## Background
A maker of materials-handling equipment supplies small factories and warehouses, building to order. Its customers' roller lines stand apart, and people carry boxes between them. They want an autonomous mobile robot with a roller conveyor that collects a box at one station and delivers it at another. About 100 a year are needed.

The maker has a general workshop for metal, plastics and assembly. Its suppliers cover castings, mouldings, forgings, profiles, sheet work, springs, electronics, drives and finishing.

## Goals
- Carry one box of 600 x 400 mm, up to 50 kg, its long side in the conveying direction.
- Take in and hand off boxes at either side, at 0.4 m/s or more.
- Accept a box that arrives up to 50 mm off centre, and hold it while driving.
- Travel at 0.8 m/s or more, and turn on the spot within a 1.7 m circle.
- Run 13 hours on a charge at an average of 120 W.
- Let a technician separate the driving unit for service without a hoist.
- Let one person push the robot when it is switched off.

## Constraints
- The stations' rollers have their tops 930 mm above the floor, within 5 mm. The first roller's axis is 50 mm beyond the robot's side.
- At most 1450 mm wide and 850 mm long, castors and sensors included; at most 170 kg empty.
- Fully loaded, stop within 0.5 m on the level once the brakes close, and hold on a 1:12 ramp without power.
- Keep pulling when a driven wheel crosses a hollow 8 mm deep.
- See people's legs ahead and at both sides, over at least 210 degrees, about 200 mm above the floor.
- A single fault in the stop circuit must not prevent a stop.
- 24 V supply; dry indoor use; IP20.

**Design reasoning**

## What the box asks for

The box weighs 490 N and sits nearly a metre up. It is worst placed when its centre passes the last roller. For strength I allow 90 kg of frame and conveyor plus the box, on two diagonal castors of a rocking frame: 140 × 9.81 / 2 = 690 N each. The castors' trail puts more on one end, but springs will pass 232 N to the base, so I use 700 N. For braking I take 200 kg in all.

## Keeping a high deck upright

| Choice | Taken | Rejected, and why |
|---|---|---|
| Carrying the conveyor | Frame on its own four castors, straddling a driving base | On the base: the box tips it with 490 × 0.222 = 109 N m against (62 + 32) × 9.81 × 0.207 = 191 N m, a margin of 1.8 where the frame has 2.9. A towed cart: 706 + 597 mm exceeds the length limit |
| Front of the frame | Low rail, mid post and 45° brace | Full front legs: each hides about 7° of the 210° that must stay open |
| Joining frame and base | Two sliding pins with springs | Bolted solid: 10 mm of height difference shifts 4 × 4.7 × 10 = 188 N of tyre load; the pins' springs shift 2 × 2.45 × 10 = 49 N |
| Driving the rollers | One motor roller and nine belts | Ten motor rollers: one already gives 87 N, where the box needs about 25 N at 5% rolling resistance |

On the straddling frame, the tipping line is 322 mm out with the castors turned inward. The box then tips with 490 × 0.107 = 52 N m. Frame and conveyor, at a low estimate of 72 kg and less 232 N passed to the base, resist with 153 N m.

The legs stand 609.6 mm apart, leaving 55 mm beside the 500 mm base.

## An open view at 200 mm

The scanner hangs at the front of the base and sees 240°. In front of the mid post, only the low rail, guide beam and castor parts stand this low. The guide beam reaches into the view by about 3° on each side. The front castor stems end at 193 mm, 7 mm under the scan plane; as the base can float 10 mm down, they must still be cut 5 mm shorter.

## Grip, pull and braking

Each drive wheel has a 200 W motor, a 10:1 planetary reducer and a 76:22 spur pair, 34.5:1 in all.

- **Torque:** 0.64 × 34.5 × 0.86 = 19 N m, or 190 N at a 200 mm wheel.
- **Speed:** 3000 / 34.5 = 87 rpm, or 0.91 m/s.
- **Grip:** two suspension springs press with 2 × 4.68 × 30 = 281 N. With about 78 N of module weight, a tyre carries 359 N and grips with 215 N at a friction of 0.6.

A base of about 62 kg weighs only 608 N, less than the 718 N that the tyres need. The coupling springs therefore add 2 × 2.45 × 47.3 = 232 N.

The axle runs in 6004 and 6002 bearings. At full bump the tyre carries 546 N, 42 mm outside the 6004's centre. That gives 23 N m, and a sideways skid adds 546 × 0.6 × 0.1 = 33 N m: together just under 100 MPa in an 18 mm shaft. Doubled by its sharp shoulder, that is still under C45's bending endurance of about 250. At the 45 N m peak the teeth carry 45 / 0.057 = 790 N, about 100 MPa at the root, where case-hardened 16MnCr5 bears over 400.

The 0.32 N m brakes sit on the motors, where the gears multiply them to 2 × 0.32 × 34.5 / 0.1 = 221 N. Twice that would exceed the grip and skid.

## Moving the box and keeping it

Ten 48.3 mm rollers at 95.25 mm pitch put at least six under the box. The motor roller reaches 0.45 m/s. Each belt lies flush in its groove, since the grooves run within the loading width.

The guides are 482 mm apart and open to 526 mm at the ends. Acetal strips take the rubbing.

An electric stop at each end lifts a pawl 18 mm above the rollers. Its damper absorbs 5.1 J over 20 mm while the roller may still push with 385 N: 5.1 / 0.02 + 385 = 640 N, under its 800 N rating. A self-locking screw holds the pawl up without power.

## Pieces for a hundred robots a year

| Pieces | Material | Process, and what it asks |
|---|---|---|
| Legs, rails, posts, braces | aluminium 6063-T6 | Sawn T-slot profile; square or 45° cuts, screw heads sunk to the core |
| Chassis, panels, trays | aluminium 5052-H32 | Laser and bend; holes clear of bends |
| Conveyor side channels | steel S235 | Laser and bend; 4 mm inside radius |
| Covers and skirts | ABS, 3 mm | Vacuum forming; open shapes, routed cut-outs |
| Gear housing and lid | aluminium 6061-T6 | Milling; bearing seats reached from the joint face |
| Spur gears | steel 16MnCr5 | Hobbed, case-hardened, ground |
| Wheel axles, guide rods, coupling pins | steel C45 | Turned; axle seats and rod tracks ground |
| Roller tubes; heads and caps | steel S235; aluminium 6061-T6 | Sawn tube; turned ends |
| Wheel rims; tyres | aluminium 6061-T6; natural rubber | Turned; pressed in a two-part mould |
| Wear strips; castor sleeves | acetal | Laser-cut; turned |

Motors, reducers, brakes, bearings, castors, battery, scanners, load stops and the motor roller are bought.

## Stopping and wiring

Two contactors in series feed the drives, one on each stop channel. Either channel cuts the power and closes the brakes. Releasing the brakes by hand takes two lines. One button is on the operator panel behind a key switch; another on the base works with the robot off.

Each drive module has one plug. A 12 mm harness joins base and frame, gripped at the base's hatch and clipped to the frame, with its free loop between them. Its 26 mm plug passes the floor grommet's 30 mm bore.

## Building it and taking it apart

1. Rivet the chassis and fit its sprung castors, electronics and nose.
2. Bench-build the drive modules and bolt them on.
3. Add wall devices, deck, battery and covers, then the coupling plate.
4. Lower the squared frame over the pins, connect the harness and close the panels.
5. Bolt on the conveyor, with its guides and stops, then the sensor uprights.

For service, a side panel comes off, the harness is unplugged and unclipped, and the coupling plate is freed through holes in the enclosure's floor. Two jack nuts raise the plate by 36 mm, and the frame rolls away on its castors. A roller comes out when its sprung axle is pressed in.

## Verdicts

| Target | Verdict |
|---|---|
| 50 kg box | Met: 700 N against a castor's 80 kg; about 35 MPa in the low rail, which yields at 170 |
| Transfer at 0.4 m/s | Motor roller gives 0.45; the far belts are to be tested |
| Deck at 930 mm | 929 as drawn, 4 above the lower limit; the castors' tolerance and give under load are to be measured |
| Station gap | Not shown: 654 + 50 − 429 = 275 mm, under half the box's 600; only 25 mm is left for docking error and uneven filling; if they take more, each end needs a further roller |
| Box 50 mm off centre | Met: 63 |
| Holding the box | To be tested in turns: the pawls stand 962 mm apart, and between them only the rollers' drag keeps the box in place; if it drifts, the motor roller must hold its position |
| Travel at 0.8 m/s | Met: 0.91 |
| Turning circle 1.7 m | Met: 1.46 m |
| Width and length | Met: 1309 and 760 mm, of 1450 and 850 |
| 170 kg | To be weighed: budget 134, estimate about 151 |
| Stop in 0.5 m | Met: 0.91² / (2 × 1.1) = 0.38 m, or 0.41 with the motors' rotors |
| Hold on 1:12 | Met: 221 N against 164 |
| 8 mm hollow | Met: 10 mm of droop; 170 N of grip remains |
| View of 210° | Met on a level floor: about 234° |
| Single fault in the stop | Two channels; each fault is to be worked through on the circuit, then tested |
| 13 h at 120 W, 24 V | 24 × 72 × 0.9 / 120 = 12.96 h, with nothing for ageing or the overhangs' sensors: a larger battery must be chosen, then tested |
| Separation, hand pushing | To be tested. Switched off, the robot rolls only while the base's button, 340 mm up, is held: pushing needs one at hand height |
| IP20 | Missed: a 12.5 mm ball passes the front panel's free cut corner, which lets 13.6 mm through, the enclosure floor's 16 mm key holes and its grommet, with 30 − 12 = 18 mm beside the harness, and the base's scan slot, which is 28 mm high, and wheel openings. Before release that corner must be left uncut, the key holes capped from above and the grommet narrowed by a removable split ring; the base stays open round its wheels, so its bare boards and power studs must get covers of their own |

I accept these weak spots:
- Boxes much shorter than 600 mm would dip into the station gap.
- At full droop a tyre grips with 160 N, less than the motor's rated pull.

Two I don't accept. Down a 1:12 ramp the brakes need about 1.5 m, so the speed there must be limited before release, to about 0.5 m/s for a stop in 0.5 m. And the conveyor reaches 273 mm outside the frame on each side, above the scan plane, so table edges can go unseen, and someone standing at one can be crushed. Before release, safety sensors at conveyor height must watch the path of both overhangs and stop the robot through both stop channels; at docking creep their field must stay within the overhangs' width, or the station beside them would halt it. The model doesn't have these sensors yet, nor the IP20 changes: it still has the cut corner, the uncapped key holes and the grommet without its split ring, and lacks the covers for the boards and power studs.

design.py (build123d, millimetres) builds the pieces and their assembly, and ends with product, the parts list, where each made piece names the folder of its shop programs. Its other words: bodies: what moves as one, the first standing still; joins: how the copies of a body hold; joints: a tree, each at 0 in the pose drawn; stops: copies that meet at the end of a range; couples: gears, screws, belts and cables; rolls: how it runs on the floor; springs: their two ends; cables: drawn only; order: each copy with the way it comes from, and how far; show: about six seconds of the product at work; along: threaded on before the wire is fixed; carries: the load of its use; yearly: how many are made in a year; spec: the ratings, loads, sizes and flows of such a product; drives: what moves each axis; tools: tool points with their payload. Part 1 of 5:

FILE: design.py
"""Autonomous mobile robot with a roller conveyor on a straddling frame.

x is across the robot (the way that loads move), y is forward, z is up.
Three groups: the T-slot frame with its control enclosure, the conveyor, and the driving base.
"""

import functools
import math
from contextlib import contextmanager

from build123d import *


UP, DOWN, RIGHT, LEFT, AHEAD, BACK = (0, 0, 1), (0, 0, -1), (1, 0, 0), (-1, 0, 0), (0, 1, 0), (0, -1, 0)
SIDES = (-1, 1)

# ---- Stock and fasteners
THIN, SHEET, PLATE, SLAB = 2.28, 3.04, 4.76, 9.53
BEND_RADIUS = {THIN: 3, SHEET: 4, PLATE: 6}
CLEAR = {3: 3.4, 4: 4.5, 5: 5.5, 6: 6.6, 8: 9, 12: 13}
PITCH = {3: 0.5, 4: 0.7, 5: 0.8, 6: 1, 8: 1.25, 10: 1.5, 12: 1.75}
RIVET_D, RIVET_HOLE = 4.8, 5.1
DRILL_POINT = 0.3  # of its diameter, at 118 degrees
STUD_HOLE, CLINCH_HOLE = 6, {4: 5.4, 5: 6.4, 6: 8.7}  # self-clinching M6 stud, and nuts
SWITCH_PITCH, SONAR_PITCH, STEM_HOLE = 1, 0.75, 8.2  # fine M8 stems, each held by a nut
GROMMET_TINY, GROMMET_SMALL, GROMMET_LARGE = 10, 16, 40  # panel holes

# ---- T-slot profile, 1.5 inch series
GRID = 38.1
HALF = GRID / 2
SLOT, LIP, SLOT_DEPTH, SLOT_ROOM, SLOT_FLOOR = 8.2, 3.3, 11, 21, 12.6
CORE_BORE, PROFILE_RADIUS, PROFILE_WALL = 6.8, 3, 2.2
BOLT_SEAT, BOLT_BORE, END_THREAD = 11.5, 14, 20  # counterbore of a through bolt, tapped end

# ---- Frame; y = 0 is the rear face of the legs
FRAME_WIDTH, FRAME_LENGTH, LEG_LENGTH = 762, 596.9, 622.3
FOOT_Z = 128
OUTER_X = FRAME_WIDTH / 2
LEG_X, INNER_X = OUTER_X - GRID, OUTER_X - 2 * GRID
LEG_TOP = FOOT_Z + LEG_LENGTH
FRAME_TOP = LEG_TOP + GRID
MID_Y = FRAME_LENGTH / 2
BOX_Z = 436  # underside of the enclosure's rails
CROSS_RAIL_Z = (BOX_Z + GRID, LEG_TOP)
LEG_BOLT_Z = (BOX_Z + HALF, BOX_Z + 3 * HALF, LEG_TOP - HALF)
POST_Y = 222.25
BRACE_LENGTH, BRACE_SEAT = 330.2, 10
BRACE_SPAN, BRACE_FACE = BRACE_LENGTH / math.sqrt(2), GRID * math.sqrt(2)
BEAM_Y, BEAM_LENGTH, BEAM_BOLTS = 247.65, 177.8, (31.75, 146.05)
FRONT_CASTOR_Y = FRAME_LENGTH - GRID
STEM_PLATE, STEM_PLATE_THICK, LONG_STEM = (36, 50), 6.35, 65  # under a front castor's nut, across the slot
BRACKET_WALL, BRACKET_WIDTH, CAP_THICK = 6, 28, 3
CASTOR_TRAIL = {"rear left": 245, "rear right": 148, "front left": 120, "front right": 225}  # degrees from +x

# ---- Enclosure
PANEL_WIDTH, PANEL_HEIGHT, PANEL_RECESS, PANEL_CORNER = 606, 197, 6, 20
PANEL_Z = sum(CROSS_RAIL_Z) / 2
PANEL_OPENING = CROSS_RAIL_Z[1] - CROSS_RAIL_Z[0] - 2 * GRID
PANEL_SCREW_X, PANEL_SCREW_IN = (-266.7, 0, 266.7), 13
PANEL_SCREWS = [(x, s * (PANEL_OPENING / 2 - PANEL_SCREW_IN)) for x in PANEL_SCREW_X for s in SIDES]
VENTS, VENT_PITCH, VENT_LENGTH, VENT_WIDTH, VENT_DROP = 13, 38.1, 63.5, 3.5, 4
LEDGE_SIZE, LEDGE_WALL, LEDGE_LENGTH, LEDGE_SCREW_X = 25.4, 3.175, 560, 190
SIDE_PANEL_LENGTH, SIDE_PANEL_HEIGHT = 517, 344
SIDE_PANEL_Z = (BOX_Z + FRAME_TOP) / 2
SIDE_PANEL_SCREWS = [(a * 228, b * (FRAME_TOP - BOX_Z - GRID) / 2) for a in SIDES for b in SIDES]
SIDE_PANEL_GROMMETS = [(-205, 70), (205, 118)]
FLOOR_SCREWS = [(a * 280, MID_Y + b * (MID_Y - HALF)) for a in SIDES for b in SIDES] + [(a * (LEG_X + HALF), y) for a in SIDES for y in (290, 370)]
BUTTON_HOLE = 22.3
STOP_AT, KEY_AT, BUTTONS_AT, SCREEN_AT = (215, 10), (-215, 0), [(-65, 0), (-115, 0), (-165, 0)], (65, 0)
WIRE_ENTRY = (8, 17)  # of a contact block: below its axis, and behind the panel
SCREEN_WINDOW, SCREEN_SCREWS = (100, 62), (116, 76)
DIN_Y, DIN_LENGTH, DIN_SCREW_X = 150, 400, 188
RAIL_MODULES = {"Conveyor controller": (-110, 100, 90, 70), "Safety relay": (-20, 45, 100, 112),
                "Fuse block": (40, 32, 72, 56), "Terminal block": (127, 106, 68, 46)}  # x, width, depth, height
TERMINAL_PITCH = 7.5
HARNESS_D, HARNESS_THREAD, HARNESS_SOCKET, HARNESS_PLUG_D, HARNESS_PLUG_LENGTH = 12, 23, (8, 18), 26, 55  # M23, 19 poles: the plug passes the floor's grommet
HARNESS_CLIP_X = 30  # on the inner face of the upper rear rail
LID_SIZE, LID_SCREW_Y = (2 * LEG_X - 4, FRAME_LENGTH - 2 * GRID - 6), (-200, 0, 200)
CARD_AT = (245, 480)  # the roller's driver card
CLIP_D, CLIP_BAND, CLIP_REACH, CLIP_Z = 5, 1.2, 8, 674  # cable clips behind the panels' corners, with the reach from cable to screw
STOP_LEAD_D, SENSOR_PLUG_D, TIE_WIDTH, TIE_THICK = 3.5, 10, 2.5, 1
COIL_AT, COIL_RADIUS, COIL_TURNS, COIL_Y, COIL_SQUASH = (229, 811), 33, 2, -5, 0.9  # the slack of the roller's lead

# ---- Conveyor
CHANNEL_LENGTH, CHANNEL_DEPTH, CHANNEL_FLANGE = 1143, 142, 38.1
CHANNEL_TOP = FRAME_TOP + CHANNEL_DEPTH
BETWEEN_WEBS = FRAME_LENGTH - 2 * CHANNEL_FLANGE
ROLLERS, ROLLER_PITCH, ROLLER_D, ROLLER_WALL, MOTOR_ROLLER = 10, 95.25, 48.3, 1.6, 8
ROLLER_X = [(k - (ROLLERS - 1) / 2) * ROLLER_PITCH for k in range(ROLLERS)]
ROLLER_Z = CHANNEL_TOP - 25.4
AXLE_HEX, AXLE_HOLE, AXLE_PROUD = 11.112, 11.4, 2
ROLLER_END, HEAD_END, CAP_FLANGE, SPIGOT, ROLLER_BORE = 8, 100, 7, 16, 28
GROOVES, GROOVE_RADIUS, GROOVE_DEPTH, BELT_D = (57, 89), 2.5, 4.8, 4.8
ROLLER_BEARING_D, ROLLER_BEARING_W, AXLE_PIN_D, AXLE_PIN_LENGTH = 32, 9, 3, 16
FOOT_BOLT_X = (-LEG_X - HALF, -LEG_X + HALF, -161, 0, 161, LEG_X - HALF, LEG_X + HALF)
SPREADER_X, SPREADER_Z, SPREADER_PORTS = (-533, 0, 533), FRAME_TOP + 53.3, 50.8
SPREADER_WIDTH, SPREADER_HEIGHT, SPREADER_WALL = 88.9, 25.4, SHEET
GUIDE_LENGTH, GUIDE_STRAIGHT, GUIDE_HEIGHT, GUIDE_FLARE = 1308, 736, 22.5, 4.4
GUIDE_EDGE_Y, GUIDE_FACE_Y = 8, 52.5  # its outer edge, and the face that carries the strips
GUIDE_BOLT_X, GUIDE_BOLT_Y = [k * 185.7 for k in range(-3, 4)], 20
GUIDE_SEAM = 1.5  # each flange ends so far short of the kink
STRIP_HEIGHT, STRIP_THICK, STRIP_Z, STRIP_SINK = 18, 4.76, 12.5, 9
STRIP_SCREW_X = [k * 119 for k in range(-3, 4)]
LEAD_IN_LENGTH = (GUIDE_LENGTH - GUIDE_STRAIGHT) / 2 / math.cos(math.radians(GUIDE_FLARE))
LEAD_IN_SCREWS = (13, 86, 127, 200, 274)  # from the kink
BEAM_WINDOW_AT, BEAM_WINDOW_WIDTH, BEAM_WINDOW_TOP = 104, 16, 10
END_SENSOR_X, END_SENSOR_Y, SENSOR_FOOT_HOLES = 464, 16, (18.5, 38.5)
SENSOR_SHEET, SENSOR_COLLAR, SENSOR_Y, SENSOR_Z, SENSOR_HOLES = 1.2, 2, -27, 3.5, 25.4
UPRIGHT_X, UPRIGHT_WIDTH, UPRIGHT_FOOT, UPRIGHT_TOP, UPRIGHT_FLANGE, UPRIGHT_SENSOR_Y = -235, 57, 711, 1006, 24, -16
STOPPER_LENGTH, STOPPER_WIDTH, STOPPER_HEIGHT, STOPPER_OFFSET = 136, 40, 32, 11  # the load stops
STOPPER_SLOT, STOPPER_POCKET, STOPPER_SEAM = 5, (22, 8), 76  # from the nose: where the pawl's slot starts, its width and depth; the seam of the motor's cover
PAWL_SIZE, PAWL_PROUD, DAMPER_STROKE = (10, 12), 5.5, 20
PAWL_STROKE, PAWL_GUIDE, SLIDE_WALL = 25, 26, 2  # its lift, and its guide below the body
STOP_BLOCK = (76.2, 50.8, 36)  # its height keeps the body and the lowered pawl 6.75 under the rollers' tops
STOP_BLOCK_BOLTS = [(a * SPREADER_PORTS / 2, b * 18.5) for a in SIDES for b in SIDES]  # through the spreader's two webs
STOPPER_SCREWS, STOPPER_SINK, STOPPER_THREAD = [(x, b * 12) for x in (-8, 12) for b in SIDES], (11, 20), 12
STOP_BLOCK_THREAD, STOP_BLOCK_CORNER = 16, 5

# ---- Base; its own origin lies on the floor between the drive wheels
AXLE_Y = 328
BASE_REAR, BASE_HEIGHT = -345, 383
# The plan, from the rear round the right side: each arc's radius, and the way that the skin faces at its end.
PLAN_ARCS = [(555, -73), (34, -38), (410, -24), (30, -9), (1381, 10), (110, 68)]
SKIN, SEAM = 3, 1
COVER_BOTTOM, COVER_SEAM, COVER_TOP = 70, 332, 378
TAPER_LOW, TUCK_LOW, TAPER_HIGH, TUCK_HIGH = 130, 6, 315, 12
REAR_SEAM_Y, FRONT_SEAM_Y = -224, 232
DOOR_HALF, NOTCH_HALF, NOTCH_HEIGHT, NOTCH_SLOPE = 119, 86, 14, 9
SONAR_X, SONAR_Z, SONAR_WINDOW, SONAR_CORNER, SONAR_Y = [(k - 1.5) * 57.5 for k in range(4)], 357, (22, 19), 5, -308
RECESS_ANGLE, RECESS_DEPTH, RECESS_FLOOR, RECESS_SLOPE = 9.4, 4, 12, 1.4
SKIRT_BOTTOM, SKIRT_TOP, SKIRT_INSET, SKIRT_SEAM_Y = 38, 90, 10.3, 215
SCAN_Z, SCAN_SLOT, SCAN_SLOT_Y, SCANNER_Y = 200, 28, 122, 275
LOW_SCAN_Z, LOW_LASER_Y = 57, 305
DISC_D, DISC_HOLE, DISC_Z, DISC_BOARD_D = 100, 100.2, 265, 90
BAY, BAY_OPENING = (370, 570, 110), (260, 520, 50)  # width, length, corner radius
BAY_SCREWS = [(a * 152, b * 120) for a in SIDES for b in SIDES]

# Chassis
FLOOR_Z, TRAY_Z, CORE_Z, SHELF_Z = 40, 92, 170, 155
FLOOR_TOP = FLOOR_Z + SHEET
DECK_TOP = COVER_TOP - GRID
DECK_Z = DECK_TOP - SHEET
WALL_IN = 100
WALL_OUT = WALL_IN + SHEET
WALL_REAR, WALL_FRONT, BULKHEAD_Y = -310, 200, 28
TRAY_LIP_Z = 147
FLOOR_RIVET_X, FLOOR_RIVET_Y = 82, (-135, -60, 10, 140)
DECK_SCREW_X, DECK_SCREW_Y = 120, (-215, -100, 40, 180)
TRAY_RIVETS = [(-40, 132), (8, 132)]
CORE_RIVETS = [(60, 194), (180, 194)]
BULKHEAD_RIVET_IN, BULKHEAD_RIVET_Z = 21, (280, 312)
CASTOR_X, CASTOR_Y = 138, {"rear": -220, "front": 232}
CASTOR_RIVETS = [(y, z) for y in (-30, 30) for z in (115, 135)]
TAB_WIDTH, TAB_FOOT, TAB_HOLE, TAB_SCREWS = 20, 47, 30, (24, 39)
POST_HOLES = (19, TAB_HOLE, 97)
TAB_INSET = SKIRT_INSET + SKIN + 0.12
MAGNET_D, MAGNET_HEIGHT, MAGNET_STUD, STRIKER_D, STRIKER_THICK = 16, 4.5, 7, 15.875, 5.7
CUP_D, CUP_FLOOR, CUP_DEPTH, CUP_FLANK = 20.637, MAGNET_D + 0.6, 2, 25  # a striker that locates on its magnet; the flank in degrees
# Cover brackets on the right side, by the way that the skin faces there.
CORNER_POST_ANGLES, DECK_TAB_ANGLES, POST_ANGLES, SKIRT_TAB_ANGLES = (-75, -31), (-6, 6, 40, 76), (-6.5, 6.5), (-81.7, 78)
BATTERY_SIZE, BATTERY_PLUG_X, BATTERY_PLUG_Z = (180, 305, 210), (-48, -36, 25), 175
BATTERY_Y = BULKHEAD_Y - BATTERY_SIZE[1] / 2
BATTERY_STOP_AT, BATTERY_STOP_HEIGHT, BATTERY_STOP_SQUEEZE = (35, 237), 25, 0.2
DOOR_Z, DOOR_WIDTH, DOOR_HEIGHT, DOOR_MAGNET_Z, DOOR_STANDOFF, DOOR_SWING = 212, 200, 230, (150, 290), 15, 125
DOOR_Y = BASE_REAR + TAB_INSET + DOOR_STANDOFF
HINGE_AT, HINGE_Z, HINGE_LENGTH, HINGE_LEAF, HINGE_SCREW = (-107, DOOR_Y - 4), 240, 100, 2, 20
LOCK_AT, LOCK_GRIP, LOCK_CAM = (74, 230), 20, 3
BUMPER_Z, BUMPER_TRAVEL, BUMPER_LEAD, BUMPER_WINGS, BUMPER_TIP = 138, 5, 7, (16, 45), 14  # the shell leads the fixed covers by more than its travel
BUMPER_BAR_Y, BUMPER_BAR_HEIGHT = 332 + BUMPER_LEAD, 74
BUMPER_MAGNETS = [(BUMPER_WINGS[0], -6), (BUMPER_WINGS[0], 26), (BUMPER_WINGS[1], 10)]  # the wing's angle, and the height over the switches
BUMPER_PIN_X, BUMPER_PIN_Z, BUMPER_PIN, BUMPER_PIN_HOLE, BUMPER_THREAD_HOLE = 52, 28, 30, 8.7, 6.2
BUMPER_PINS = [(a * BUMPER_PIN_X, b * BUMPER_PIN_Z) for a in SIDES for b in SIDES]
BUMPER_SWITCH_X, SWITCH_LENGTH, SWITCH_GAP = 76, 40, 6  # it switches at a gap of 4, after 2 of the 5 mm of travel; its two nuts set the gap
SWITCH_TAIL = SWITCH_LENGTH - (BUMPER_PIN - SHEET - SWITCH_GAP)
NOSE_FACE_Y = BUMPER_BAR_Y - PLATE - BUMPER_PIN + SHEET
LOW_LASER_SCREWS = [(s * 18, LOW_LASER_Y + s * 18) for s in SIDES]
SCANNER_SCREWS = [(a * 35, y) for a in SIDES for y in (232, 250)]
# On the walls, behind the side covers: the computer on the left, the stop contactors and the drives' fuses on the right. Places are (y, z)
EAR_THICK = 2
COMPUTER_AT, COMPUTER_SIZE, COMPUTER_EARS = (-208, 255), (124, 104, 44), [(a * 68, b * 40) for a in SIDES for b in SIDES]
COMPUTER_PORTS = [(x, y) for y in (21, 40) for x in (-39, -15, 9, 33)]
CONTACTORS_AT, CONTACTOR_SIZE, CONTACTOR_EARS, CONTACTOR_STUDS = [(-262, 240), (-216, 240)], (36, 56, 50), [(-11, -34), (11, 34)], [(0, 16), (0, 38)]
FUSES_AT, FUSES_SIZE, FUSES_EARS, FUSES_STUDS = (-164, 246), (50, 70, 32), [(0, -41), (0, 41)], [(-12, 16), (12, 16)]
STUD_HEIGHT = 10
HARNESS_Y, WALL_GROMMETS, SPEAKER_GROMMET = 168, [(-100, 305), (125, 298)], (-36, -68)
HATCH_Y, HATCH_SIZE, HATCH_OPENING = 134, (110, 160), (100, 128)  # over the boards, between the load bars
GLAND_THREAD, GLAND_HOLE, GLAND_NUT = 20, 20.2, (26, 6)  # M20 x 1.5, for the harness
RELEASE_AT, RELEASE_THREAD, RELEASE_HOLE, RELEASE_DEPTH = (-76, -225), 16, 16.2, 26  # the base's own brake release button, in the payload bay
HATCH_SCREWS = [(a * 40, HATCH_Y + b * 73) for a in SIDES for b in SIDES]
SOCKET_AT, SOCKET_POSTS, SOCKET_FLANGE, SOCKET_TOP, JACK_POST, PLUG_DEPTH = (81, 143), 47, 1.2, 8, 5, 40  # D-sub, shell size B
BAR_LENGTH, BAR_X, BAR_SCREW_Y = 381, 76.2, 160
SPEAKER_Y, SPEAKER_EARS, ANTENNA_AT, ANTENNA_STUD, SONAR_STEM = (-225, -110), 36, (32, -168), 10, 8
CONTACT_AT, CONTACT_SCREWS = (32, -225), 22
AMPLIFIER_SIZE, AMPLIFIER_AT = (88, 76), (46, 76)
POWER_BOARD_SIZE, POWER_BOARD_Y = (150, 66), 155
BOARD_THICK, BOARD_HOLE_IN, STANDOFF = 1.6, 5, 10
DRIVER_PLUGS = {"supply": (24, 32), "motor": (-8, 30), "hall": (-14, -33.5), "encoder": (-28, -33.5), "speed": (-2, -33.5), "bus": (13, -33.5), "brake": (27, -33)}
POWER_PLUGS = {"battery": (-36, -14), "charger": (-67, -2), "drive rail": (18, -26), "harness": (48.1, -26), "computer": (67, -13),
               "scanner": (69, 1), "low laser": (69, 13.5), "left light": (-58, 28), "right light": (-46, 28), "bumper": (-14, 28.5),
               "K1": (39, 28.5), "K2": (54, 28.5), "left bus": (-20, -28.5), "right bus": (-20, -21), "release": (-13, 13.5),
               **{f"sonar {k + 1}": (-25 + 8.5 * k, -12.5) for k in range(4)}}

# Sprung castors and coupling
SLEEVE_D, SLEEVE_BORE, SLEEVE_LENGTH, SLEEVE_FLANGE_D, SLEEVE_FLANGE, SLEEVE_SCREWS = 28, 20, 50, 53, 6, 21
PLUNGER_Z, PLUNGER_COLLAR_D, CASTOR_BUMP, CASTOR_DROOP = 100, 41, 8, 2
SLEEVE_TOP = SHELF_Z + PLATE + SLEEVE_FLANGE
PLUNGER_COLLAR = SLEEVE_TOP - SLEEVE_LENGTH - CASTOR_BUMP - PLUNGER_Z
PLUNGER_LENGTH = SLEEVE_TOP + CASTOR_DROOP - PLUNGER_Z
PIN_X, PIN_COLLAR_D, PIN_PLAY, FLOAT_DOWN, FLOAT_UP = 135, 31, 0.25, 10, 36  # the whole of the upward float is needed to part base and frame
COUPLING_BORE, COUPLING_D, BUSH_SPAN, COUPLING_FLANGE_D, LINER_WALL, LINER_LENGTH = 23, 32, 150, 80, 1.5, 16.5
SPRING_CUP_BORE, SPRING_CUP_D, SPRING_CUP_DEPTH, SPRING_CUP_FLOOR = 41, 47, 35, 5  # in the sleeve's foot; it takes the spring when the plate is jacked up
COUPLING_LENGTH, COUPLING_BOLT_CIRCLE, COUPLING_SINK = SPRING_CUP_DEPTH + BUSH_SPAN, 32, 13.5
JACK_X, JACK_LENGTH, JACK_HOLE = 66, 85, 11  # two threaded rods that stand in the coupling plate
RIB_WIDTH, RIB_LENGTH, RIB_HEIGHT, RIB_SCREWS = 92, 246, 35, [(a * 28, b * 110) for a in SIDES for b in SIDES]
PIN_THREAD, STEM_THREAD = 18, 28
PIN_FOOT = COVER_TOP + SLAB
SPRING_SEAT = BOX_Z - PLATE - SLEEVE_FLANGE + SPRING_CUP_DEPTH
PIN_COLLAR = SPRING_SEAT - LINER_WALL - FLOAT_UP - PIN_FOOT
PIN_LENGTH = PIN_COLLAR + FLOAT_UP + BUSH_SPAN + 2 * LINER_WALL + FLOAT_DOWN
COUPLING_SIZE, COUPLING_SCREWS, PIN_SINK, KEY_HOLE = (320, 100), [(a * BAR_X, b * 35) for a in SIDES for b in SIDES], 18, 16

# Drive module
WHEEL_D, WHEEL_WIDTH, WHEEL_X = 200, 50, 182
AXLE_Z = WHEEL_D / 2
RIM_D, RIM_WALL, RIM_WEB, WHEEL_SEAT = 160, 6, 24, 18
MODULE, GEAR_TEETH, PINION_TEETH, GEAR_WIDTH, BACKLASH, PLANETARY = 1.5, 76, 22, 16, 0.15, 10
MOTOR_Y = MODULE * (GEAR_TEETH + PINION_TEETH) / 2
HOUSING_X, HOUSING_THICK, GEAR_ROOM, LID_THICK = 136, 44, 21, 12.7
GEAR_Z, BEARING_Z, SEAL_Z = 3, 23, 37  # along the axle, from the housing's joint face
ROD_X, ROD_Y, ROD_D, ROD_SHOULDER_D = HOUSING_X + HOUSING_THICK / 2, (-86, 126), 16, 19.05
EAR_HEIGHT, EAR_REACH, BUSH_D, BUSH_LENGTH, BUSH_FLANGE_D, BUSH_FLANGE, BUSH_SINK = 60, 18, 22, 25, 28, 3, 28.5
BUMP, DROOP, BUFFER_THICK, DROOP_RING_THICK, BUFFER_D = 20, 10, 6, 3, 22
CIRCLIP_GROOVE_D, CIRCLIP_GROOVE, CIRCLIP_THICK, CIRCLIP_LAND = 15.2, 1.1, 1, 2.4  # DIN 471, 16 x 1
ROD_HEAD_D, ROD_HEAD, ROD_SHIM, MOUNT_TOP = 30, 4, 1, 255  # the rods are shorter than the mount's gap by their shims
DROOP_RING_Z = AXLE_Z - EAR_HEIGHT / 2 - DROOP - DROOP_RING_THICK
ROD_BOTTOM, ROD_TOP = DROOP_RING_Z - CIRCLIP_GROOVE - CIRCLIP_LAND, MOUNT_TOP - ROD_SHIM
ROD_SHOULDER = AXLE_Z + EAR_HEIGHT / 2 + BUMP + BUFFER_THICK
LID_SCREWS = [(-52, -42), (-52, 42), (36, -57), (36, 57), (108, -22), (108, 22)]
LID_DOWELS, DOWEL_D, DOWEL_DEPTH, LID_THREAD = [(-66, 14), (78, -36)], 4, 9, 14
GEAR_POCKET, PINION_POCKET = MODULE * GEAR_TEETH + 8, MODULE * PINION_TEETH + 12
OUTER_SEAT, INNER_SEAT, INNER_RELIEF = (42.02, BEARING_Z + 12), (32.02, 9.2), (26, 10.5)  # diameter and depth: 6004 and 6002 in H7, the 6002 0.2 clear of its floor
SEAL_D, SEAL_LIP_D, SEAL_SHOULDER_D, SEAL_ENTRY = 40, 25, 35, (1, 30)  # shaft seal DIN 3760; its entry's depth and angle
LEAD_IN = 0.5
WHEEL_KEYWAY, PINION_KEYWAY = (6, 2.8), (4, 1.8)  # width and depth, DIN 6885
ROD_THREAD = 15
SERVICE_HOLE, SERVICE_DEPTH, SERVICE_LIFT, SERVICE_X = 6.2, 10, 15, HOUSING_X + 7  # a 6 mm pin through a tab of the mount, into an ear, holds the wheel raised
SERVICE_TAB, SERVICE_GAP, SERVICE_RELIEF = (48, 26), 2, 5  # the tab's reach and height, its gap to the ear, and the slots beside it
REDUCER_D, REDUCER_LENGTH, REDUCER_PILOT, REDUCER_BOLTS, REDUCER_SHAFT = 62, 38, 40, 26.5, 12
REDUCER_SINK, PINION_BORE = (9.5, 5.7), REDUCER_SHAFT + 0.03
MOTOR_D, MOTOR_LENGTH, BRAKE_LENGTH, BRAKE_BOLTS, ENCODER_LENGTH, TAIL_FLAT = 70, 42, 29, 24, 12, 3.5
BRAKE_D, BRAKE_PLATE = 56, 2
MOUNT_Y, MOUNT_REACH, MOUNT_FOOT = (-131, 168), 178, 30
MOUNT_STUDS, MOUNT_SCREWS = [(y, 228) for y in (-45, 22, 89)], [(y, z) for y in (-119, 156) for z in (75, 162)]

# Coil springs: wire, outside diameter, active coils, free length, fitted length
WHEEL_SPRING = (3.5, 30, 17, 150, ROD_TOP - ROD_HEAD - AXLE_Z - EAR_HEIGHT / 2)
COUPLING_SPRING = (3, 39, 7, 120, SPRING_SEAT - PIN_FOOT)
CASTOR_SPRING = (3.5, 36, 3.5, 50, SHELF_Z - PLUNGER_Z - PLUNGER_COLLAR)
BUMPER_SPRING = (1, 14, 7, 48, BUMPER_PIN - SHEET)
AXLE_SPRING = (1.2, 16, 8, 45, 30)


# ============================================================ Features that many pieces share

def facing(point, way, along=None):
    """A place at point whose z axis looks along way, and whose x axis looks along `along`."""
    return Plane(origin=point, z_dir=way, x_dir=along).location


def polar(radius, angle):
    return Vector(radius * math.cos(math.radians(angle)), radius * math.sin(math.radians(angle)))


def ring_of(radius, count, start=0):
    return [polar(radius, start + 360 * k / count) for k in range(count)]


def shifted(points, way, distance):
    return [Vector(p) + Vector(way) * distance for p in points]


def block(x, y, z, mode=Mode.ADD):
    """A box between two values of each coordinate."""
    with Locations((sum(x) / 2, sum(y) / 2, sum(z) / 2)):
        Box(abs(x[1] - x[0]), abs(y[1] - y[0]), abs(z[1] - z[0]), mode=mode)


def rounds(d, points, way, length, mode=Mode.ADD):
    """Cylinders that start at the points and run along way."""
    with Locations(*[facing(p, way) for p in points]):
        Cylinder(d / 2, length, align=(Align.CENTER, Align.CENTER, Align.MIN), mode=mode)


def holes(d, points, way, depth):
    rounds(d, points, way, depth, Mode.SUBTRACT)


def drilled(d, point, way, depth):
    """A blind hole with the drill's point."""
    revolve(facing(point, way) * outline([(0, 0), (d / 2, 0), (d / 2, depth), (0, depth + DRILL_POINT * d)], plane=Plane.XZ), Axis(point, way), mode=Mode.SUBTRACT)


def lead_ins(d, points, way, depth=LEAD_IN, angle=45):
    """Chamfers the mouths of holes that start at the points and run along way."""
    with Locations(*[facing(p, way) for p in points]):
        Cone(d / 2 + depth * math.tan(math.radians(angle)), d / 2, depth, align=(Align.CENTER, Align.CENTER, Align.MIN), mode=Mode.SUBTRACT)


def outline(points, radius=0, plane=Plane.XY):
    """A polygon; a corner (x, y, r) has a radius of its own."""
    with BuildSketch() as sketch:
        with BuildLine():
            Polyline([p[:2] for p in points], close=True)
        make_face()
        radii = [p[2] if len(p) > 2 else radius for p in points]
        for r in set(radii) - {0}:
            corners = [Vector(p[:2]) for p, own in zip(points, radii) if own == r]
            fillet([v for v in sketch.vertices() if any((Vector(v) - c).length < 1e-4 for c in corners)], r)
    return plane * sketch.face()


def both_sides(half):
    """The corners of a right half, followed by their mirror images."""
    return half + [(-p[0], *p[1:]) for p in half[::-1] if p[0]]


def turned(points, mode=Mode.ADD):
    """Revolves a half section of (radius, z) corners about z."""
    revolve(outline(points, plane=Plane.XZ), Axis.Z, mode=mode)


def flange(start, end, out, rise, thick, height, angle=90):
    """Bends a flange on the edge start-end of a sheet's outer face. At 90 degrees its outer face stands `height` high."""
    inner = BEND_RADIUS[thick]
    outer, leg = inner + thick, height - inner - thick
    plane = Plane(origin=start, x_dir=out, z_dir=Vector(out).cross(Vector(rise)))
    on = lambda r, a: Vector(0, outer) + polar(r, a - 90)
    with BuildSketch() as section:
        with BuildLine():
            ThreePointArc(on(outer, 0), on(outer, angle / 2), on(outer, angle))
            Polyline(on(outer, angle), on(outer, angle) + polar(leg, angle), on(inner, angle) + polar(leg, angle), on(inner, angle))
            ThreePointArc(on(inner, angle), on(inner, angle / 2), on(inner, 0))
            Line(on(inner, 0), on(outer, 0))
        make_face()
    edge = Vector(end) - Vector(start)
    extrude(plane * section.face(), edge.length, dir=edge.normalized())


def bend_room(thick):
    """From the start of a right-angled bend to the flange's outer face."""
    return BEND_RADIUS[thick] + thick


def hexagon(flats, z, mode=Mode.ADD):
    with BuildSketch() as sketch:
        RegularPolygon(flats / 2, 6, major_radius=False)
    extrude(Plane.XY.offset(z[0]) * sketch.face(), z[1] - z[0], dir=UP, mode=mode)


def make_ring(bore, outside, height):
    with BuildPart() as ring:
        turned([(bore / 2, 0), (outside / 2, 0), (outside / 2, height), (bore / 2, height)])
    return ring.part


# ============================================================ Standard parts

def make_cap_screw(d, length):
    head, key = {3: (5.5, 2.5), 4: (7, 3), 5: (8.5, 4), 6: (10, 5), 8: (13, 6)}[d]
    with BuildPart() as screw:
        turned([(0, -length), (d / 2 - 0.5, -length), (d / 2, 0.5 - length), (d / 2, 0), (head / 2, 0), (head / 2, 0.9 * d), (head / 2 - 0.1 * d, d), (0, d)])
        hexagon(key, (0.45 * d, d), Mode.SUBTRACT)
    return screw.part


def make_button_screw(d, length):
    head, key = {3: (5.7, 2), 4: (7.6, 2.5), 5: (9.5, 3), 6: (10.5, 4), 8: (14, 5)}[d]
    high = 0.55 * d
    with BuildPart() as screw:
        with BuildSketch(Plane.XZ):
            with BuildLine():
                Polyline((0.22 * head, high), (0, high), (0, -length), (d / 2 - 0.5, -length), (d / 2, 0.5 - length), (d / 2, 0), (head / 2, 0), (head / 2, 0.15 * high))
                ThreePointArc((head / 2, 0.15 * high), (0.38 * head, 0.68 * high), (0.22 * head, high))
            make_face()
        revolve(axis=Axis.Z)
        hexagon(key, (0.4 * high, high), Mode.SUBTRACT)
    return screw.part


def make_countersunk_screw(d, length):
    with BuildPart() as screw:
        turned([(0, -length), (d / 2 - 0.4, -length), (d / 2, 0.4 - length), (d / 2, -0.62 * d), (1.12 * d, 0), (0, 0)])
        hexagon(0.625 * d, (-0.4 * d, 0), Mode.SUBTRACT)
    return screw.part


def make_nut(d, flats, high):
    with BuildPart() as nut:
        hexagon(flats, (0, high))
        holes(d, [(0, 0, 0)], UP, high)
    return nut.part


def make_lock_nut(d):
    flats, high, total = {6: (10, 5.2, 7), 8: (13, 6.8, 9.2), 12: (18, 10.8, 14.4)}[d]
    with BuildPart() as nut:
        hexagon(flats, (0, high))
        turned([(0, high), (0.47 * flats, high), (0.4 * flats, total), (0, total)])
        holes(d, [(0, 0, 0)], UP, total)
    return nut.part


def make_slot_nut(d):
    with BuildPart() as nut:
        extrude(outline(both_sides([(4.35, -6.4), (6.75, -4), (6.75, 0), (3.9, 0), (3.9, 1.2)]), plane=Plane.YZ.offset(-8)), 22, dir=RIGHT)
        with Locations((11.65, 0, -5.95)):
            Sphere(1.75)  # the sprung ball
        holes(d, [(0, 0, 1.2)], DOWN, 7.6)
    return nut.part


def make_blind_rivet(grip):
    r = RIVET_D / 2
    with BuildPart() as rivet:
        turned([(0, 0.6), (1.5, 0.6), (1.5, 2), (3.3, 1.7), (5.05, 0.7), (5.05, 0), (r, 0), (r, -grip), (3.5, -grip), (3.5, -grip - 2.5), (2.5, -grip - 4.8), (0, -grip - 4.8)])
    return rivet.part


def make_clinch_stud():
    with BuildPart() as stud:
        turned([(0, 0), (3, 0), (3, 15.4), (2.4, 16), (0, 16)])
    return stud.part


def make_clinch_nut(d):
    shank, (body, high) = CLINCH_HOLE[d] / 2, {4: (7.9, 2), 5: (8.7, 2), 6: (11, 4)}[d]
    with BuildPart() as nut:
        turned([(d / 2, -0.9), (shank, -0.9), (shank, 0), (body / 2, 0), (body / 2, high), (d / 2, high)])
    return nut.part


def make_spring_pin():
    with BuildPart() as pin:
        rounds(AXLE_PIN_D, [(0, 0, 0)], DOWN, AXLE_PIN_LENGTH)
        chamfer(pin.edges().filter_by(GeomType.CIRCLE), 0.3)
        holes(AXLE_PIN_D - 1.2, [(0, 0, 0)], DOWN, AXLE_PIN_LENGTH)
        block((-0.18, 0.18), (-AXLE_PIN_D, 0), (-AXLE_PIN_LENGTH, 0), Mode.SUBTRACT)
    return pin.part


def make_threaded_rod(d, length):
    with BuildPart() as rod:
        turned([(0, -length), (d / 2 - 0.6, -length), (d / 2, 0.6 - length), (d / 2, 0), (0, 0)])
    return rod.part


def make_circlip():
    """Drawn sprung into its groove; it thins toward its two lugs."""
    inner, lug = CIRCLIP_GROOVE_D / 2, 3.7
    with BuildPart() as ring:
        with BuildSketch():
            with Locations((0, 0.45)):
                Circle(inner + 1.75)
            with Locations((0, -inner)):
                Rectangle(10.1, 2 * lug)
            Circle(inner + lug, mode=Mode.INTERSECT)
            Circle(inner, mode=Mode.SUBTRACT)
            with Locations((0, -inner)):
                Rectangle(3.3, 3 * lug, mode=Mode.SUBTRACT)
            with Locations(*[(s * 3.35, -9) for s in SIDES]):
                Circle(0.85, mode=Mode.SUBTRACT)
        extrude(amount=CIRCLIP_THICK)
    return ring.part


def clip_screw(d):
    """From the axis of a cable to the screw of its clip."""
    return d / 2 + CLIP_REACH


def make_cable_clip(d):
    """The cable runs along y; both legs lie together under the screw."""
    r, end = d / 2 + CLIP_BAND, clip_screw(d) + 5
    with BuildPart() as clip:
        extrude(outline([(0, -5), (end, -5, 4), (end, 5, 4), (0, 5)]), 2 * CLIP_BAND, dir=UP)
        rounds(2 * r, [(0, -5, r)], AHEAD, 10)
        holes(d, [(0, -5, r)], AHEAD, 10)
        holes(4.4, [(clip_screw(d), 0, 0)], UP, 2 * CLIP_BAND)
    return clip.part


def make_cable_tie(d, strands):
    """Drawn tight round cables that run along z, side by side along x; its tail is cut off."""
    with BuildPart() as tie:
        with BuildSketch():
            RectangleRounded(strands * d + 2 * TIE_THICK, d + 2 * TIE_THICK, d / 2 + TIE_THICK - 0.1)
            RectangleRounded(strands * d, d, d / 2 - 0.1, mode=Mode.SUBTRACT)
        extrude(amount=TIE_WIDTH / 2, both=True)
        block((-2.5, 2.5), (d / 2 + TIE_THICK / 2, d / 2 + 4.1), (-2.35, 2.35))
        block((-1.3, 1.3), (d / 2 + TIE_THICK, d / 2 + 4.1), (-1.4, 1.4), Mode.SUBTRACT)
    return tie.part


def make_cable_gland():
    """Body, seal and dome nut, drawn tight on the harness"""
    with BuildPart() as gland:
        turned([(0, -8), (GLAND_THREAD / 2, -8), (GLAND_THREAD / 2, 0), (12.4, 0), (12.4, 1), (10.6, 1), (10.6, 19), (12.4, 19), (12.4, 27, 5), (0, 27)])
        hexagon(25, (1, 6.5))
        hexagon(25, (10, 19))
        holes(HARNESS_D, [(0, 0, -8)], UP, 35)
    return gland.part


def make_dowel():
    with BuildPart() as pin:
        turned([(0, 0), (1.6, 0), (2, 0.4), (2, 15.6), (1.6, 16), (0, 16)])
    return pin.part


def make_key(length):
    with BuildPart() as key:
        with BuildSketch():
            SlotOverall(length, 6)
        extrude(amount=6)
    return key.part


def make_grommet(hole, panel):
    bore, rim = 0.375 * hole, hole / 2 + 2.5
    with BuildPart() as grommet:
        turned([(bore, 2), (rim, 2, 0.9), (rim, 0), (hole / 2, 0), (hole / 2, -panel), (rim - 1.2, -panel), (hole / 2, -panel - 3), (bore, -panel - 3)])
    return grommet.part


def make_spring(sizes):
    wire, outside, _, _, fitted = sizes
    return make_ring(outside - 2 * wire, outside, fitted)


def make_corner_bracket():
    """Die-cast gusset; its two faces lie on z = 0 and x = 0."""
    side = BRACKET_WIDTH / 2
    with BuildPart() as bracket:
        extrude(outline([(0, 0), (GRID, 0), (GRID, BRACKET_WALL), (BRACKET_WALL, GRID), (0, GRID)], plane=Plane.XZ), side, both=True)
        block((BRACKET_WALL, GRID), (3 - side, side - 3), (BRACKET_WALL, GRID), Mode.SUBTRACT)
        holes(CLEAR[8], [(HALF, 0, 0)], UP, BRACKET_WALL)
        holes(CLEAR[8], [(0, 0, HALF)], RIGHT, BRACKET_WALL)
    return bracket.part


def make_end_cap():
    with BuildPart() as cap:
        with BuildSketch():
            RectangleRounded(2 * GRID, GRID, PROFILE_RADIUS)
        extrude(amount=CAP_THICK)
        chamfer(cap.edges().group_by(Axis.Z)[-1], 0.8)
        rounds(CORE_BORE + 0.04, [(-HALF, 0, 0)], DOWN, 8)
        rounds(CORE_BORE - 0.6, [(HALF, 0, 0)], DOWN, 8)  # the second peg only keeps the cap square
    return cap.part


# Swivel castors: wheel, tread, height, trail, head diameter, room in the fork
FRAME_CASTOR, BASE_CASTOR = (100, 32, FOOT_Z, 40, 64, 36), (75, 25, PLUNGER_Z, 30, 44, 29)


def make_castor_head(castor, stem, stem_length):
    r = castor[4] / 2
    with BuildPart() as head:
        turned([(0, stem_length), (stem / 2 - 1, stem_length), (stem / 2, stem_length - 1), (stem / 2, 0), (r, 0, 3.5), (r, -5), (6, -5), (6, -13.4), (8.5, -13.4), (8.5, -15.4), (0, -15.4)])
    return head.part


def make_castor_fork(castor):
    wheel, _, height, trail, head, room = castor
    axle, r = wheel / 2 - height, head / 2
    with BuildPart() as fork:
        turned([(6.1, -5.2), (r - 1, -5.2), (r - 1, -9, 1.5), (r - 4, -13.2), (6.1, -13.2)])  # lower race
        cheek = outline([(-0.55 * r, -10), (0.75 * r, -10), (trail + 3, -30, 12), (trail + 14, axle - 13, 9), (trail - 8, axle - 11, 8), (-0.55 * r, -26, 15)], plane=Plane.XZ)
        for s in SIDES:
            extrude(Pos(0, s * room / 2) * cheek, 2.5, dir=(0, s, 0))
            rounds(13, [(trail, s * room / 2, axle)], (0, s, 0), 6.5)
            if castor == FRAME_CASTOR:  # the hole that the braked version's pedal turns in
                holes(4, [(0.75 * r, s * room / 2, -19)], (0, s, 0), 2.5)
        rounds(8, [(trail, -room / 2, axle)], AHEAD, room)
        block((-0.55 * r, 2.5 - 0.55 * r), (-room / 2, room / 2), (-21, -13))  # the back that joins the cheeks
    return fork.part


def make_castor_centre(castor):
    wheel, tread, _, _, _, room = castor
    rim, hub = 0.37 * wheel, room / 2 - 0.2
    with BuildPart() as centre:
        half = [(4.1, hub), (10, hub), (12, 0.36 * tread), (rim - 5, 0.3 * tread), (rim - 3, 0.46 * tread), (rim, 0.46 * tread)]
        turned(half + [(r, -z) for r, z in half[::-1]])
    return centre.part


def make_castor_tyre(castor):
    wheel, tread = castor[:2]
    with BuildPart() as tyre:
        turned([(0.37 * wheel, -tread / 2), (wheel / 2, -tread / 2, 0.36 * tread), (wheel / 2, tread / 2, 0.36 * tread), (0.37 * wheel, tread / 2)])
    return tyre.part


# ============================================================ Frame

@functools.cache
def profile_section(cells):
    """One or two cells of T-slot profile side by side along x."""
    centres = [((k - (cells - 1) / 2) * GRID, 0) for k in range(cells)]
    floor, web = HALF - SLOT_DEPTH, (SLOT_ROOM - SLOT_FLOOR) / 2
    slot = outline(both_sides([(SLOT / 2, HALF + 1), (SLOT / 2, HALF - LIP), (SLOT_ROOM / 2, HALF - LIP), (SLOT_ROOM / 2, floor + web), (SLOT_FLOOR / 2, floor)]))
    void, skin = 4.2, HALF - PROFILE_WALL
    room = outline(both_sides([(HALF - SLOT_ROOM / 2 - PROFILE_WALL, skin), (HALF - SLOT_ROOM / 2 - PROFILE_WALL, SLOT_ROOM / 2), (SLOT_DEPTH, SLOT_FLOOR / 2),
                               (SLOT_DEPTH, -SLOT_FLOOR / 2), (HALF - SLOT_ROOM / 2 - PROFILE_WALL, -SLOT_ROOM / 2), (HALF - SLOT_ROOM / 2 - PROFILE_WALL, -skin)]))
    with BuildSketch() as section:
        RectangleRounded(cells * GRID, GRID, PROFILE_RADIUS)
        add([Pos(c) * Rot(Z=a) * slot for c in centres for a in (0, 180)] + [Pos(centres[0]) * Rot(Z=90) * slot, Pos(centres[-1]) * Rot(Z=-90) * slot], mode=Mode.SUBTRACT)
        with Locations(*centres):
            Circle(CORE_BORE / 2, mode=Mode.SUBTRACT)
        with GridLocations(cells * GRID - 2 * PROFILE_WALL - void, 2 * skin - void, 2, 2):
            Rectangle(void, void, mode=Mode.SUBTRACT)
        if cells == 2:
            add(room, mode=Mode.SUBTRACT)
    return section.face()


def through_bolts(heights):
    """Counterbored holes through a double profile's width, from +x."""
    mouths = [(GRID, 0, z) for z in heights]
    holes(CLEAR[8], mouths, LEFT, 2 * GRID)
    holes(BOLT_BORE, mouths, LEFT, BOLT_SEAT)


def make_leg():
    with BuildPart() as leg:
        extrude(profile_section(2), LEG_LENGTH, dir=UP)
        through_bolts([z - FOOT_Z for z in LEG_BOLT_Z])
        holes(12, [(HALF, 0, 0)], UP, STEM_THREAD)  # M12 for the castor
    return leg.part


def make_front_post():
    with BuildPart() as post:
        extrude(profile_section(2), LEG_TOP - BOX_Z, dir=UP)
        through_bolts([z - BOX_Z for z in LEG_BOLT_Z])
    return post.part


def make_top_rail():
    with BuildPart() as rail:
        extrude(profile_section(2), FRAME_LENGTH, dir=UP)
        through_bolts([HALF, FRAME_LENGTH - HALF])
    return rail.part


def make_cross_rail():
    with BuildPart() as rail:
        extrude(profile_section(2), 2 * INNER_X, dir=UP)
        holes(8, [(s * HALF, 0, 0) for s in SIDES], UP, END_THREAD)
        holes(8, [(s * HALF, 0, 2 * INNER_X) for s in SIDES], DOWN, END_THREAD)
    return rail.part


def make_side_rail():
    with BuildPart() as rail:
        extrude(profile_section(2), FRAME_LENGTH - 2 * GRID, dir=UP)
        through_bolts([POST_Y - GRID])
    return rail.part


LOW_RAIL_BOLTS = [(HALF, -HALF, POST_Y - GRID)] + [(-HALF, -HALF, BEAM_Y + y - GRID) for y in BEAM_BOLTS]
LOW_RAIL_STEM = (HALF, -HALF, FRONT_CASTOR_Y - GRID)


def make_low_rail():
    """Its +x cell lies outward; it is counterbored from both faces, and so serves on either side."""
    with BuildPart() as rail:
        extrude(profile_section(2), FRAME_LENGTH - GRID, dir=UP)
        holes(CLEAR[8], LOW_RAIL_BOLTS, AHEAD, GRID)
        holes(BOLT_BORE, LOW_RAIL_BOLTS, AHEAD, BOLT_SEAT)  # the heads bear on the profile's core
        holes(BOLT_BORE, shifted(LOW_RAIL_BOLTS, AHEAD, GRID), BACK, BOLT_SEAT)
        holes(CLEAR[12], [LOW_RAIL_STEM], AHEAD, GRID)
    return rail.part


def make_stem_plate():
    """It takes the nut's force past the slot's lips."""
    with BuildPart() as plate:
        with BuildSketch():
            RectangleRounded(*STEM_PLATE, 4)
        extrude(amount=STEM_PLATE_THICK)
        holes(CLEAR[12], [(0, 0, 0)], UP, STEM_PLATE_THICK)
    return plate.part


def make_guide_beam():
    with BuildPart() as beam:
        extrude(profile_section(2), BEAM_LENGTH, dir=UP)
    return beam.part


def make_mid_post():
    length = BOX_Z - FOOT_Z - GRID
    with BuildPart() as post:
        extrude(profile_section(1), length, dir=UP)
        holes(8, [(0, 0, 0)], UP, END_THREAD)
        holes(8, [(0, 0, length)], DOWN, END_THREAD)
    return post.part

def make_brace():
    """Mitred at 45 degrees; the long face is at +x."""
    middle = BRACE_LENGTH / 2 - HALF
    with BuildPart() as brace:
        extrude(profile_section(1), BRACE_LENGTH / 2, both=True)
        for s in SIDES:
            mitre = Plane(origin=(0, 0, s * middle), z_dir=(1, 0, -s))
            split(bisect_by=mitre)
            holes(CLEAR[8], [mitre.origin - mitre.z_dir], mitre.z_dir, BRACE_SEAT + 1)
            holes(BOLT_BORE, [mitre.origin + mitre.z_dir * BRACE_SEAT], mitre.z_dir, GRID)
    return brace.part


def make_load_bar():
    with BuildPart() as bar:
        extrude(profile_section(1), BAR_LENGTH, dir=UP)
    return bar.part


# ============================================================ Enclosure

def board_holes(size, at=(0, 0)):
    """One in each corner, and two more across the middle of a long board."""
    return [(at[0] + a * (size[0] / 2 - BOARD_HOLE_IN), at[1] + b * (size[1] / 2 - BOARD_HOLE_IN)) for a in (SIDES if size[0] < 100 else (-1, 0, 1)) for b in SIDES]


def end_panel_blank():
    x, y = PANEL_WIDTH / 2, PANEL_HEIGHT / 2
    extrude(outline(both_sides([(x, -y, 5), (x, y - PANEL_CORNER, 3), (x - PANEL_CORNER, y, 3)])), THIN, dir=UP)
    holes(CLEAR[5], PANEL_SCREWS, UP, THIN)


def make_rear_panel():
    with BuildPart() as panel:
        end_panel_blank()
        with BuildSketch():
            with Locations((0, -VENT_DROP)), GridLocations(VENT_PITCH, 0, VENTS, 1):
                SlotOverall(VENT_LENGTH, VENT_WIDTH, rotation=90)
        extrude(amount=THIN, mode=Mode.SUBTRACT)
    return panel.part


def screen_screws(at=(0, 0)):
    return [(at[0] + a * SCREEN_SCREWS[0] / 2, at[1] + b * SCREEN_SCREWS[1] / 2) for a in SIDES for b in SIDES]


def make_operator_panel():
    with BuildPart() as panel:
        end_panel_blank()
        holes(BUTTON_HOLE, [STOP_AT, KEY_AT, *BUTTONS_AT], UP, THIN)
        holes(CLEAR[3], screen_screws(SCREEN_AT), UP, THIN)
        with BuildSketch():
            with Locations(SCREEN_AT):
                RectangleRounded(*SCREEN_WINDOW, 3)
        extrude(amount=THIN, mode=Mode.SUBTRACT)
    return panel.part


def make_side_panel():
    with BuildPart() as panel:
        with BuildSketch():
            RectangleRounded(SIDE_PANEL_LENGTH, SIDE_PANEL_HEIGHT, 5)
        extrude(amount=THIN)
        holes(CLEAR[5], SIDE_PANEL_SCREWS, UP, THIN)
        holes(GROMMET_SMALL, SIDE_PANEL_GROMMETS, UP, THIN)
    return panel.part


LEDGE_SCREWS = [(HALF - PANEL_RECESS - THIN, 0, s * LEDGE_SCREW_X) for s in SIDES]
LEDGE_NUTS = [(0, PANEL_SCREW_IN, x) for x in PANEL_SCREW_X]


def make_panel_ledge():
    """An angle along z: the leg along x lies on the rail, the leg along y takes the panel."""
    size, wall = LEDGE_SIZE, LEDGE_WALL
    with BuildPart() as ledge:
        extrude(outline([(0, 0), (size, 0), (size, wall), (wall, wall), (wall, size), (0, size)]), LEDGE_LENGTH / 2, both=True)
        holes(CLEAR[5], LEDGE_SCREWS, AHEAD, wall)
        holes(CLINCH_HOLE[5], LEDGE_NUTS, RIGHT, wall)
    return ledge.part


COUPLING_BOLTS = ring_of(COUPLING_BOLT_CIRCLE, 4, 45)


def make_enclosure_floor():
    wing, edge = LEG_X - 1, INNER_X - 2
    with BuildPart() as floor:
        extrude(outline(both_sides([(edge, 8), (edge, GRID + 2), (wing, GRID + 2), (wing, 270), (OUTER_X - 4, 270), (OUTER_X - 4, 390), (wing, 390),
                                    (wing, FRAME_LENGTH - GRID - 2), (edge, FRAME_LENGTH - GRID - 2), (edge, FRAME_LENGTH - 8)]), 4), PLATE, dir=UP)
        holes(CLEAR[8], FLOOR_SCREWS, UP, PLATE)
        holes(SPRING_CUP_D + 0.4, [(s * PIN_X, AXLE_Y) for s in SIDES], UP, PLATE)
        holes(CLEAR[6], [Vector(s * PIN_X, AXLE_Y) + p for s in SIDES for p in COUPLING_BOLTS], UP, PLATE)
        holes(JACK_HOLE, [(s * JACK_X, AXLE_Y) for s in SIDES], UP, PLATE)
        holes(KEY_HOLE, [(x, AXLE_Y + y) for x, y in COUPLING_SCREWS], UP, PLATE)  # a key frees the coupling plate through these
        holes(5, [(s * DIN_SCREW_X, DIN_Y) for s in SIDES] + [(s * PIN_X + x, AXLE_Y + y) for s in SIDES for x, y in RIB_SCREWS], UP, PLATE)
        holes(3, board_holes(AMPLIFIER_SIZE, CARD_AT), UP, PLATE)
        holes(GROMMET_LARGE, [(0, AXLE_Y + HARNESS_Y)], UP, PLATE)
    return floor.part


def make_coupling_rib():
    """A channel on the floor, which spreads a sleeve's pitching moment fore and aft."""
    x, y = RIB_WIDTH / 2 - bend_room(SHEET), RIB_LENGTH / 2
    with BuildPart() as rib:
        block((-x, x), (-y, y), (0, SHEET))
        for s in SIDES:
            flange((s * x, -y, 0), (s * x, y, 0), (s, 0, 0), UP, SHEET, RIB_HEIGHT)
        holes(SPRING_CUP_D + 1, [(0, 0, 0)], UP, SHEET)
        holes(CLEAR[6] + 0.4, COUPLING_BOLTS, UP, SHEET)
        holes(CLEAR[5] + 0.5, RIB_SCREWS, UP, SHEET)
    return rib.part


ENCLOSURE_LID_SCREWS = [(s * (LEG_X - HALF), y) for s in SIDES for y in LID_SCREW_Y]


def make_enclosure_lid():
    with BuildPart() as lid:
        with BuildSketch():
            RectangleRounded(*LID_SIZE, 5)
        extrude(amount=THIN)
        holes(CLEAR[5], ENCLOSURE_LID_SCREWS, UP, THIN)
    return lid.part


def make_din_rail():
    """Top-hat rail, EN 60715, 35 x 7.5."""
    with BuildPart() as rail:
        extrude(outline(both_sides([(13.5, 0), (13.5, 6.5), (17.5, 6.5), (17.5, 7.5), (12.5, 7.5), (12.5, 1)]), plane=Plane.YZ), DIN_LENGTH / 2, both=True)
        holes(CLEAR[5], [(s * DIN_SCREW_X, 0, 0) for s in SIDES], UP, 1)
    return rail.part


def module_terminals(name, side):
    _, width, depth, height = RAIL_MODULES[name]
    count = int(width // TERMINAL_PITCH)
    return [Vector((k - (count - 1) / 2) * TERMINAL_PITCH, side * (depth / 2 - 5), 0.6 * height) for k in range(count)]


def make_rail_module(name):
    """A device that clips on the 35 mm rail, with a row of terminals on each shoulder."""
    _, width, depth, height = RAIL_MODULES[name]
    with BuildPart() as module:
        extrude(outline(both_sides([(0, 7.5), (17.5, 7.5), (17.5, 6.5), (15, 6.5), (15, 3), (depth / 2, 3), (depth / 2, 0.6 * height), (22, 0.6 * height), (22, height)]), plane=Plane.YZ), width / 2, both=True)
        holes(4, module_terminals(name, -1) + module_terminals(name, 1), DOWN, 4)
        if name == "Terminal block":  # the harness's socket
            rounds(HARNESS_PLUG_D, [(0, 0, height)], UP, HARNESS_SOCKET[0])
            rounds(HARNESS_THREAD, [(0, 0, height)], UP, HARNESS_SOCKET[1])
    return module.part


def make_harness_plug():
    r, socket, depth = HARNESS_PLUG_D / 2, HARNESS_THREAD / 2, HARNESS_SOCKET[1] - HARNESS_SOCKET[0] + 1
    with BuildPart() as plug:
        turned([(0, depth), (socket, depth), (socket, 0), (r, 0), (r, 20), (r - 2, 21), (r - 2, HARNESS_PLUG_LENGTH, 2), (0, HARNESS_PLUG_LENGTH)])
    return plug.part


def make_panel_control(kind):
    """The front of a 22 mm control: a stop button, a push button, one that lies deep in a guard ring, or a key switch."""
    with BuildPart() as control:
        front = {"stop": [(14.75, 11), (9, 11), (9, 20), (20, 20), (20, 39, 9), (0, 39)], "push": [(14.75, 8, 1), (11, 8), (11, 11, 1), (0, 11)],
                 "guarded": [(14.75, 13, 1), (12, 13), (12, 7), (0, 7)], "key": [(14.75, 8, 1), (10, 8), (10, 18, 1), (0, 18)]}[kind]
        turned([(0, -13), (11, -13), (11, 0), (14.75, 0), *front])
        if kind == "key":
            block((-4, 4), (-1, 1), (12, 18), Mode.SUBTRACT)
    return control.part


def make_contact_block():
    with BuildPart() as contacts:
        rounds(29, [(0, 0, 0)], DOWN, 14)
        block((-10, 10), (-19, 19), (-45, -14))
        holes(22, [(0, 0, 0)], DOWN, 13)
        holes(4, [(0, -WIRE_ENTRY[0], -WIRE_ENTRY[1])], BACK, 12)
    return contacts.part


def make_screen():
    with BuildPart() as screen:
        block((-64, 64), (-44, 44), (-22, 0))
        with BuildSketch():
            RectangleRounded(SCREEN_WINDOW[0] - 1, SCREEN_WINDOW[1] - 1, 3)
        extrude(amount=THIN)
        holes(3, screen_screws(), DOWN, 8)
    return screen.part


# ============================================================ Conveyor

def make_side_channel():
    """The web's inner face lies on y = CHANNEL_FLANGE; the flanges point to y = 0."""
    x, room, web = CHANNEL_LENGTH / 2, bend_room(SHEET), CHANNEL_FLANGE
    with BuildPart() as channel:
        block((-x, x), (web - SHEET, web), (room, CHANNEL_DEPTH - room))
        flange((-x, web, room), (x, web, room), DOWN, BACK, SHEET, CHANNEL_FLANGE)
        flange((-x, web, CHANNEL_DEPTH - room), (x, web, CHANNEL_DEPTH - room), UP, BACK, SHEET, CHANNEL_FLANGE)
        with BuildSketch(Plane.XZ.offset(-web)):
            with Locations(*[(at, ROLLER_Z - FRAME_TOP) for at in ROLLER_X]):
                RegularPolygon(AXLE_HOLE / 2, 6, major_radius=False, rotation=90)
        extrude(amount=SHEET, mode=Mode.SUBTRACT)
        holes(CLEAR[8], [(at + s * SPREADER_PORTS / 2, web, SPREADER_Z - FRAME_TOP) for at in SPREADER_X for s in SIDES], BACK, SHEET)
        holes(CLEAR[8], [(at, HALF, 0) for at in FOOT_BOLT_X], UP, SHEET)
        holes(CLEAR[6], [(at, GUIDE_BOLT_Y, CHANNEL_DEPTH) for at in GUIDE_BOLT_X], DOWN, SHEET)
        holes(3, [(s * (END_SENSOR_X - d), END_SENSOR_Y, CHANNEL_DEPTH) for s in SIDES for d in SENSOR_FOOT_HOLES], DOWN, SHEET)
    return channel.part


@functools.cache
def spreader_section():
    port = SPREADER_PORTS / 2
    with BuildSketch() as section:
        RectangleRounded(SPREADER_WIDTH, SPREADER_HEIGHT, 6)
        RectangleRounded(SPREADER_WIDTH - 2 * SPREADER_WALL, SPREADER_HEIGHT - 2 * SPREADER_WALL, 3, mode=Mode.SUBTRACT)
        with Locations((-port, 0), (port, 0)):
            Rectangle(SPREADER_WALL, SPREADER_HEIGHT - SPREADER_WALL)
            Circle(7)
            Circle(CORE_BORE / 2, mode=Mode.SUBTRACT)
    return section.face()


SPREADER_HOLES = [(x, SPREADER_HEIGHT / 2, y) for x, y in STOP_BLOCK_BOLTS]


def make_spreader():
    end = BETWEEN_WEBS / 2
    with BuildPart() as spreader:
        extrude(spreader_section(), end, both=True)
        for s in SIDES:
            holes(8, [(a * SPREADER_PORTS / 2, 0, s * end) for a in SIDES], (0, 0, -s), END_THREAD)
        holes(CLEAR[6], SPREADER_HOLES, BACK, SPREADER_HEIGHT)
    return spreader.part


TUBE_LENGTH = BETWEEN_WEBS - ROLLER_END - CAP_FLANGE - HEAD_END
TUBE_SEAT = 45.7
SPIGOT_D = TUBE_SEAT - 0.08  # bonded with retaining compound


def make_roller_tube():
    r, seat = ROLLER_D / 2, TUBE_SEAT / 2
    end = [(r, 0), (seat + 0.3, 0), (seat, 0.6), (seat, SPIGOT + 1), (r - ROLLER_WALL, SPIGOT + 1)]
    with BuildPart() as tube:
        turned(end + [(x, TUBE_LENGTH - z) for x, z in end[::-1]])
    return tube.part
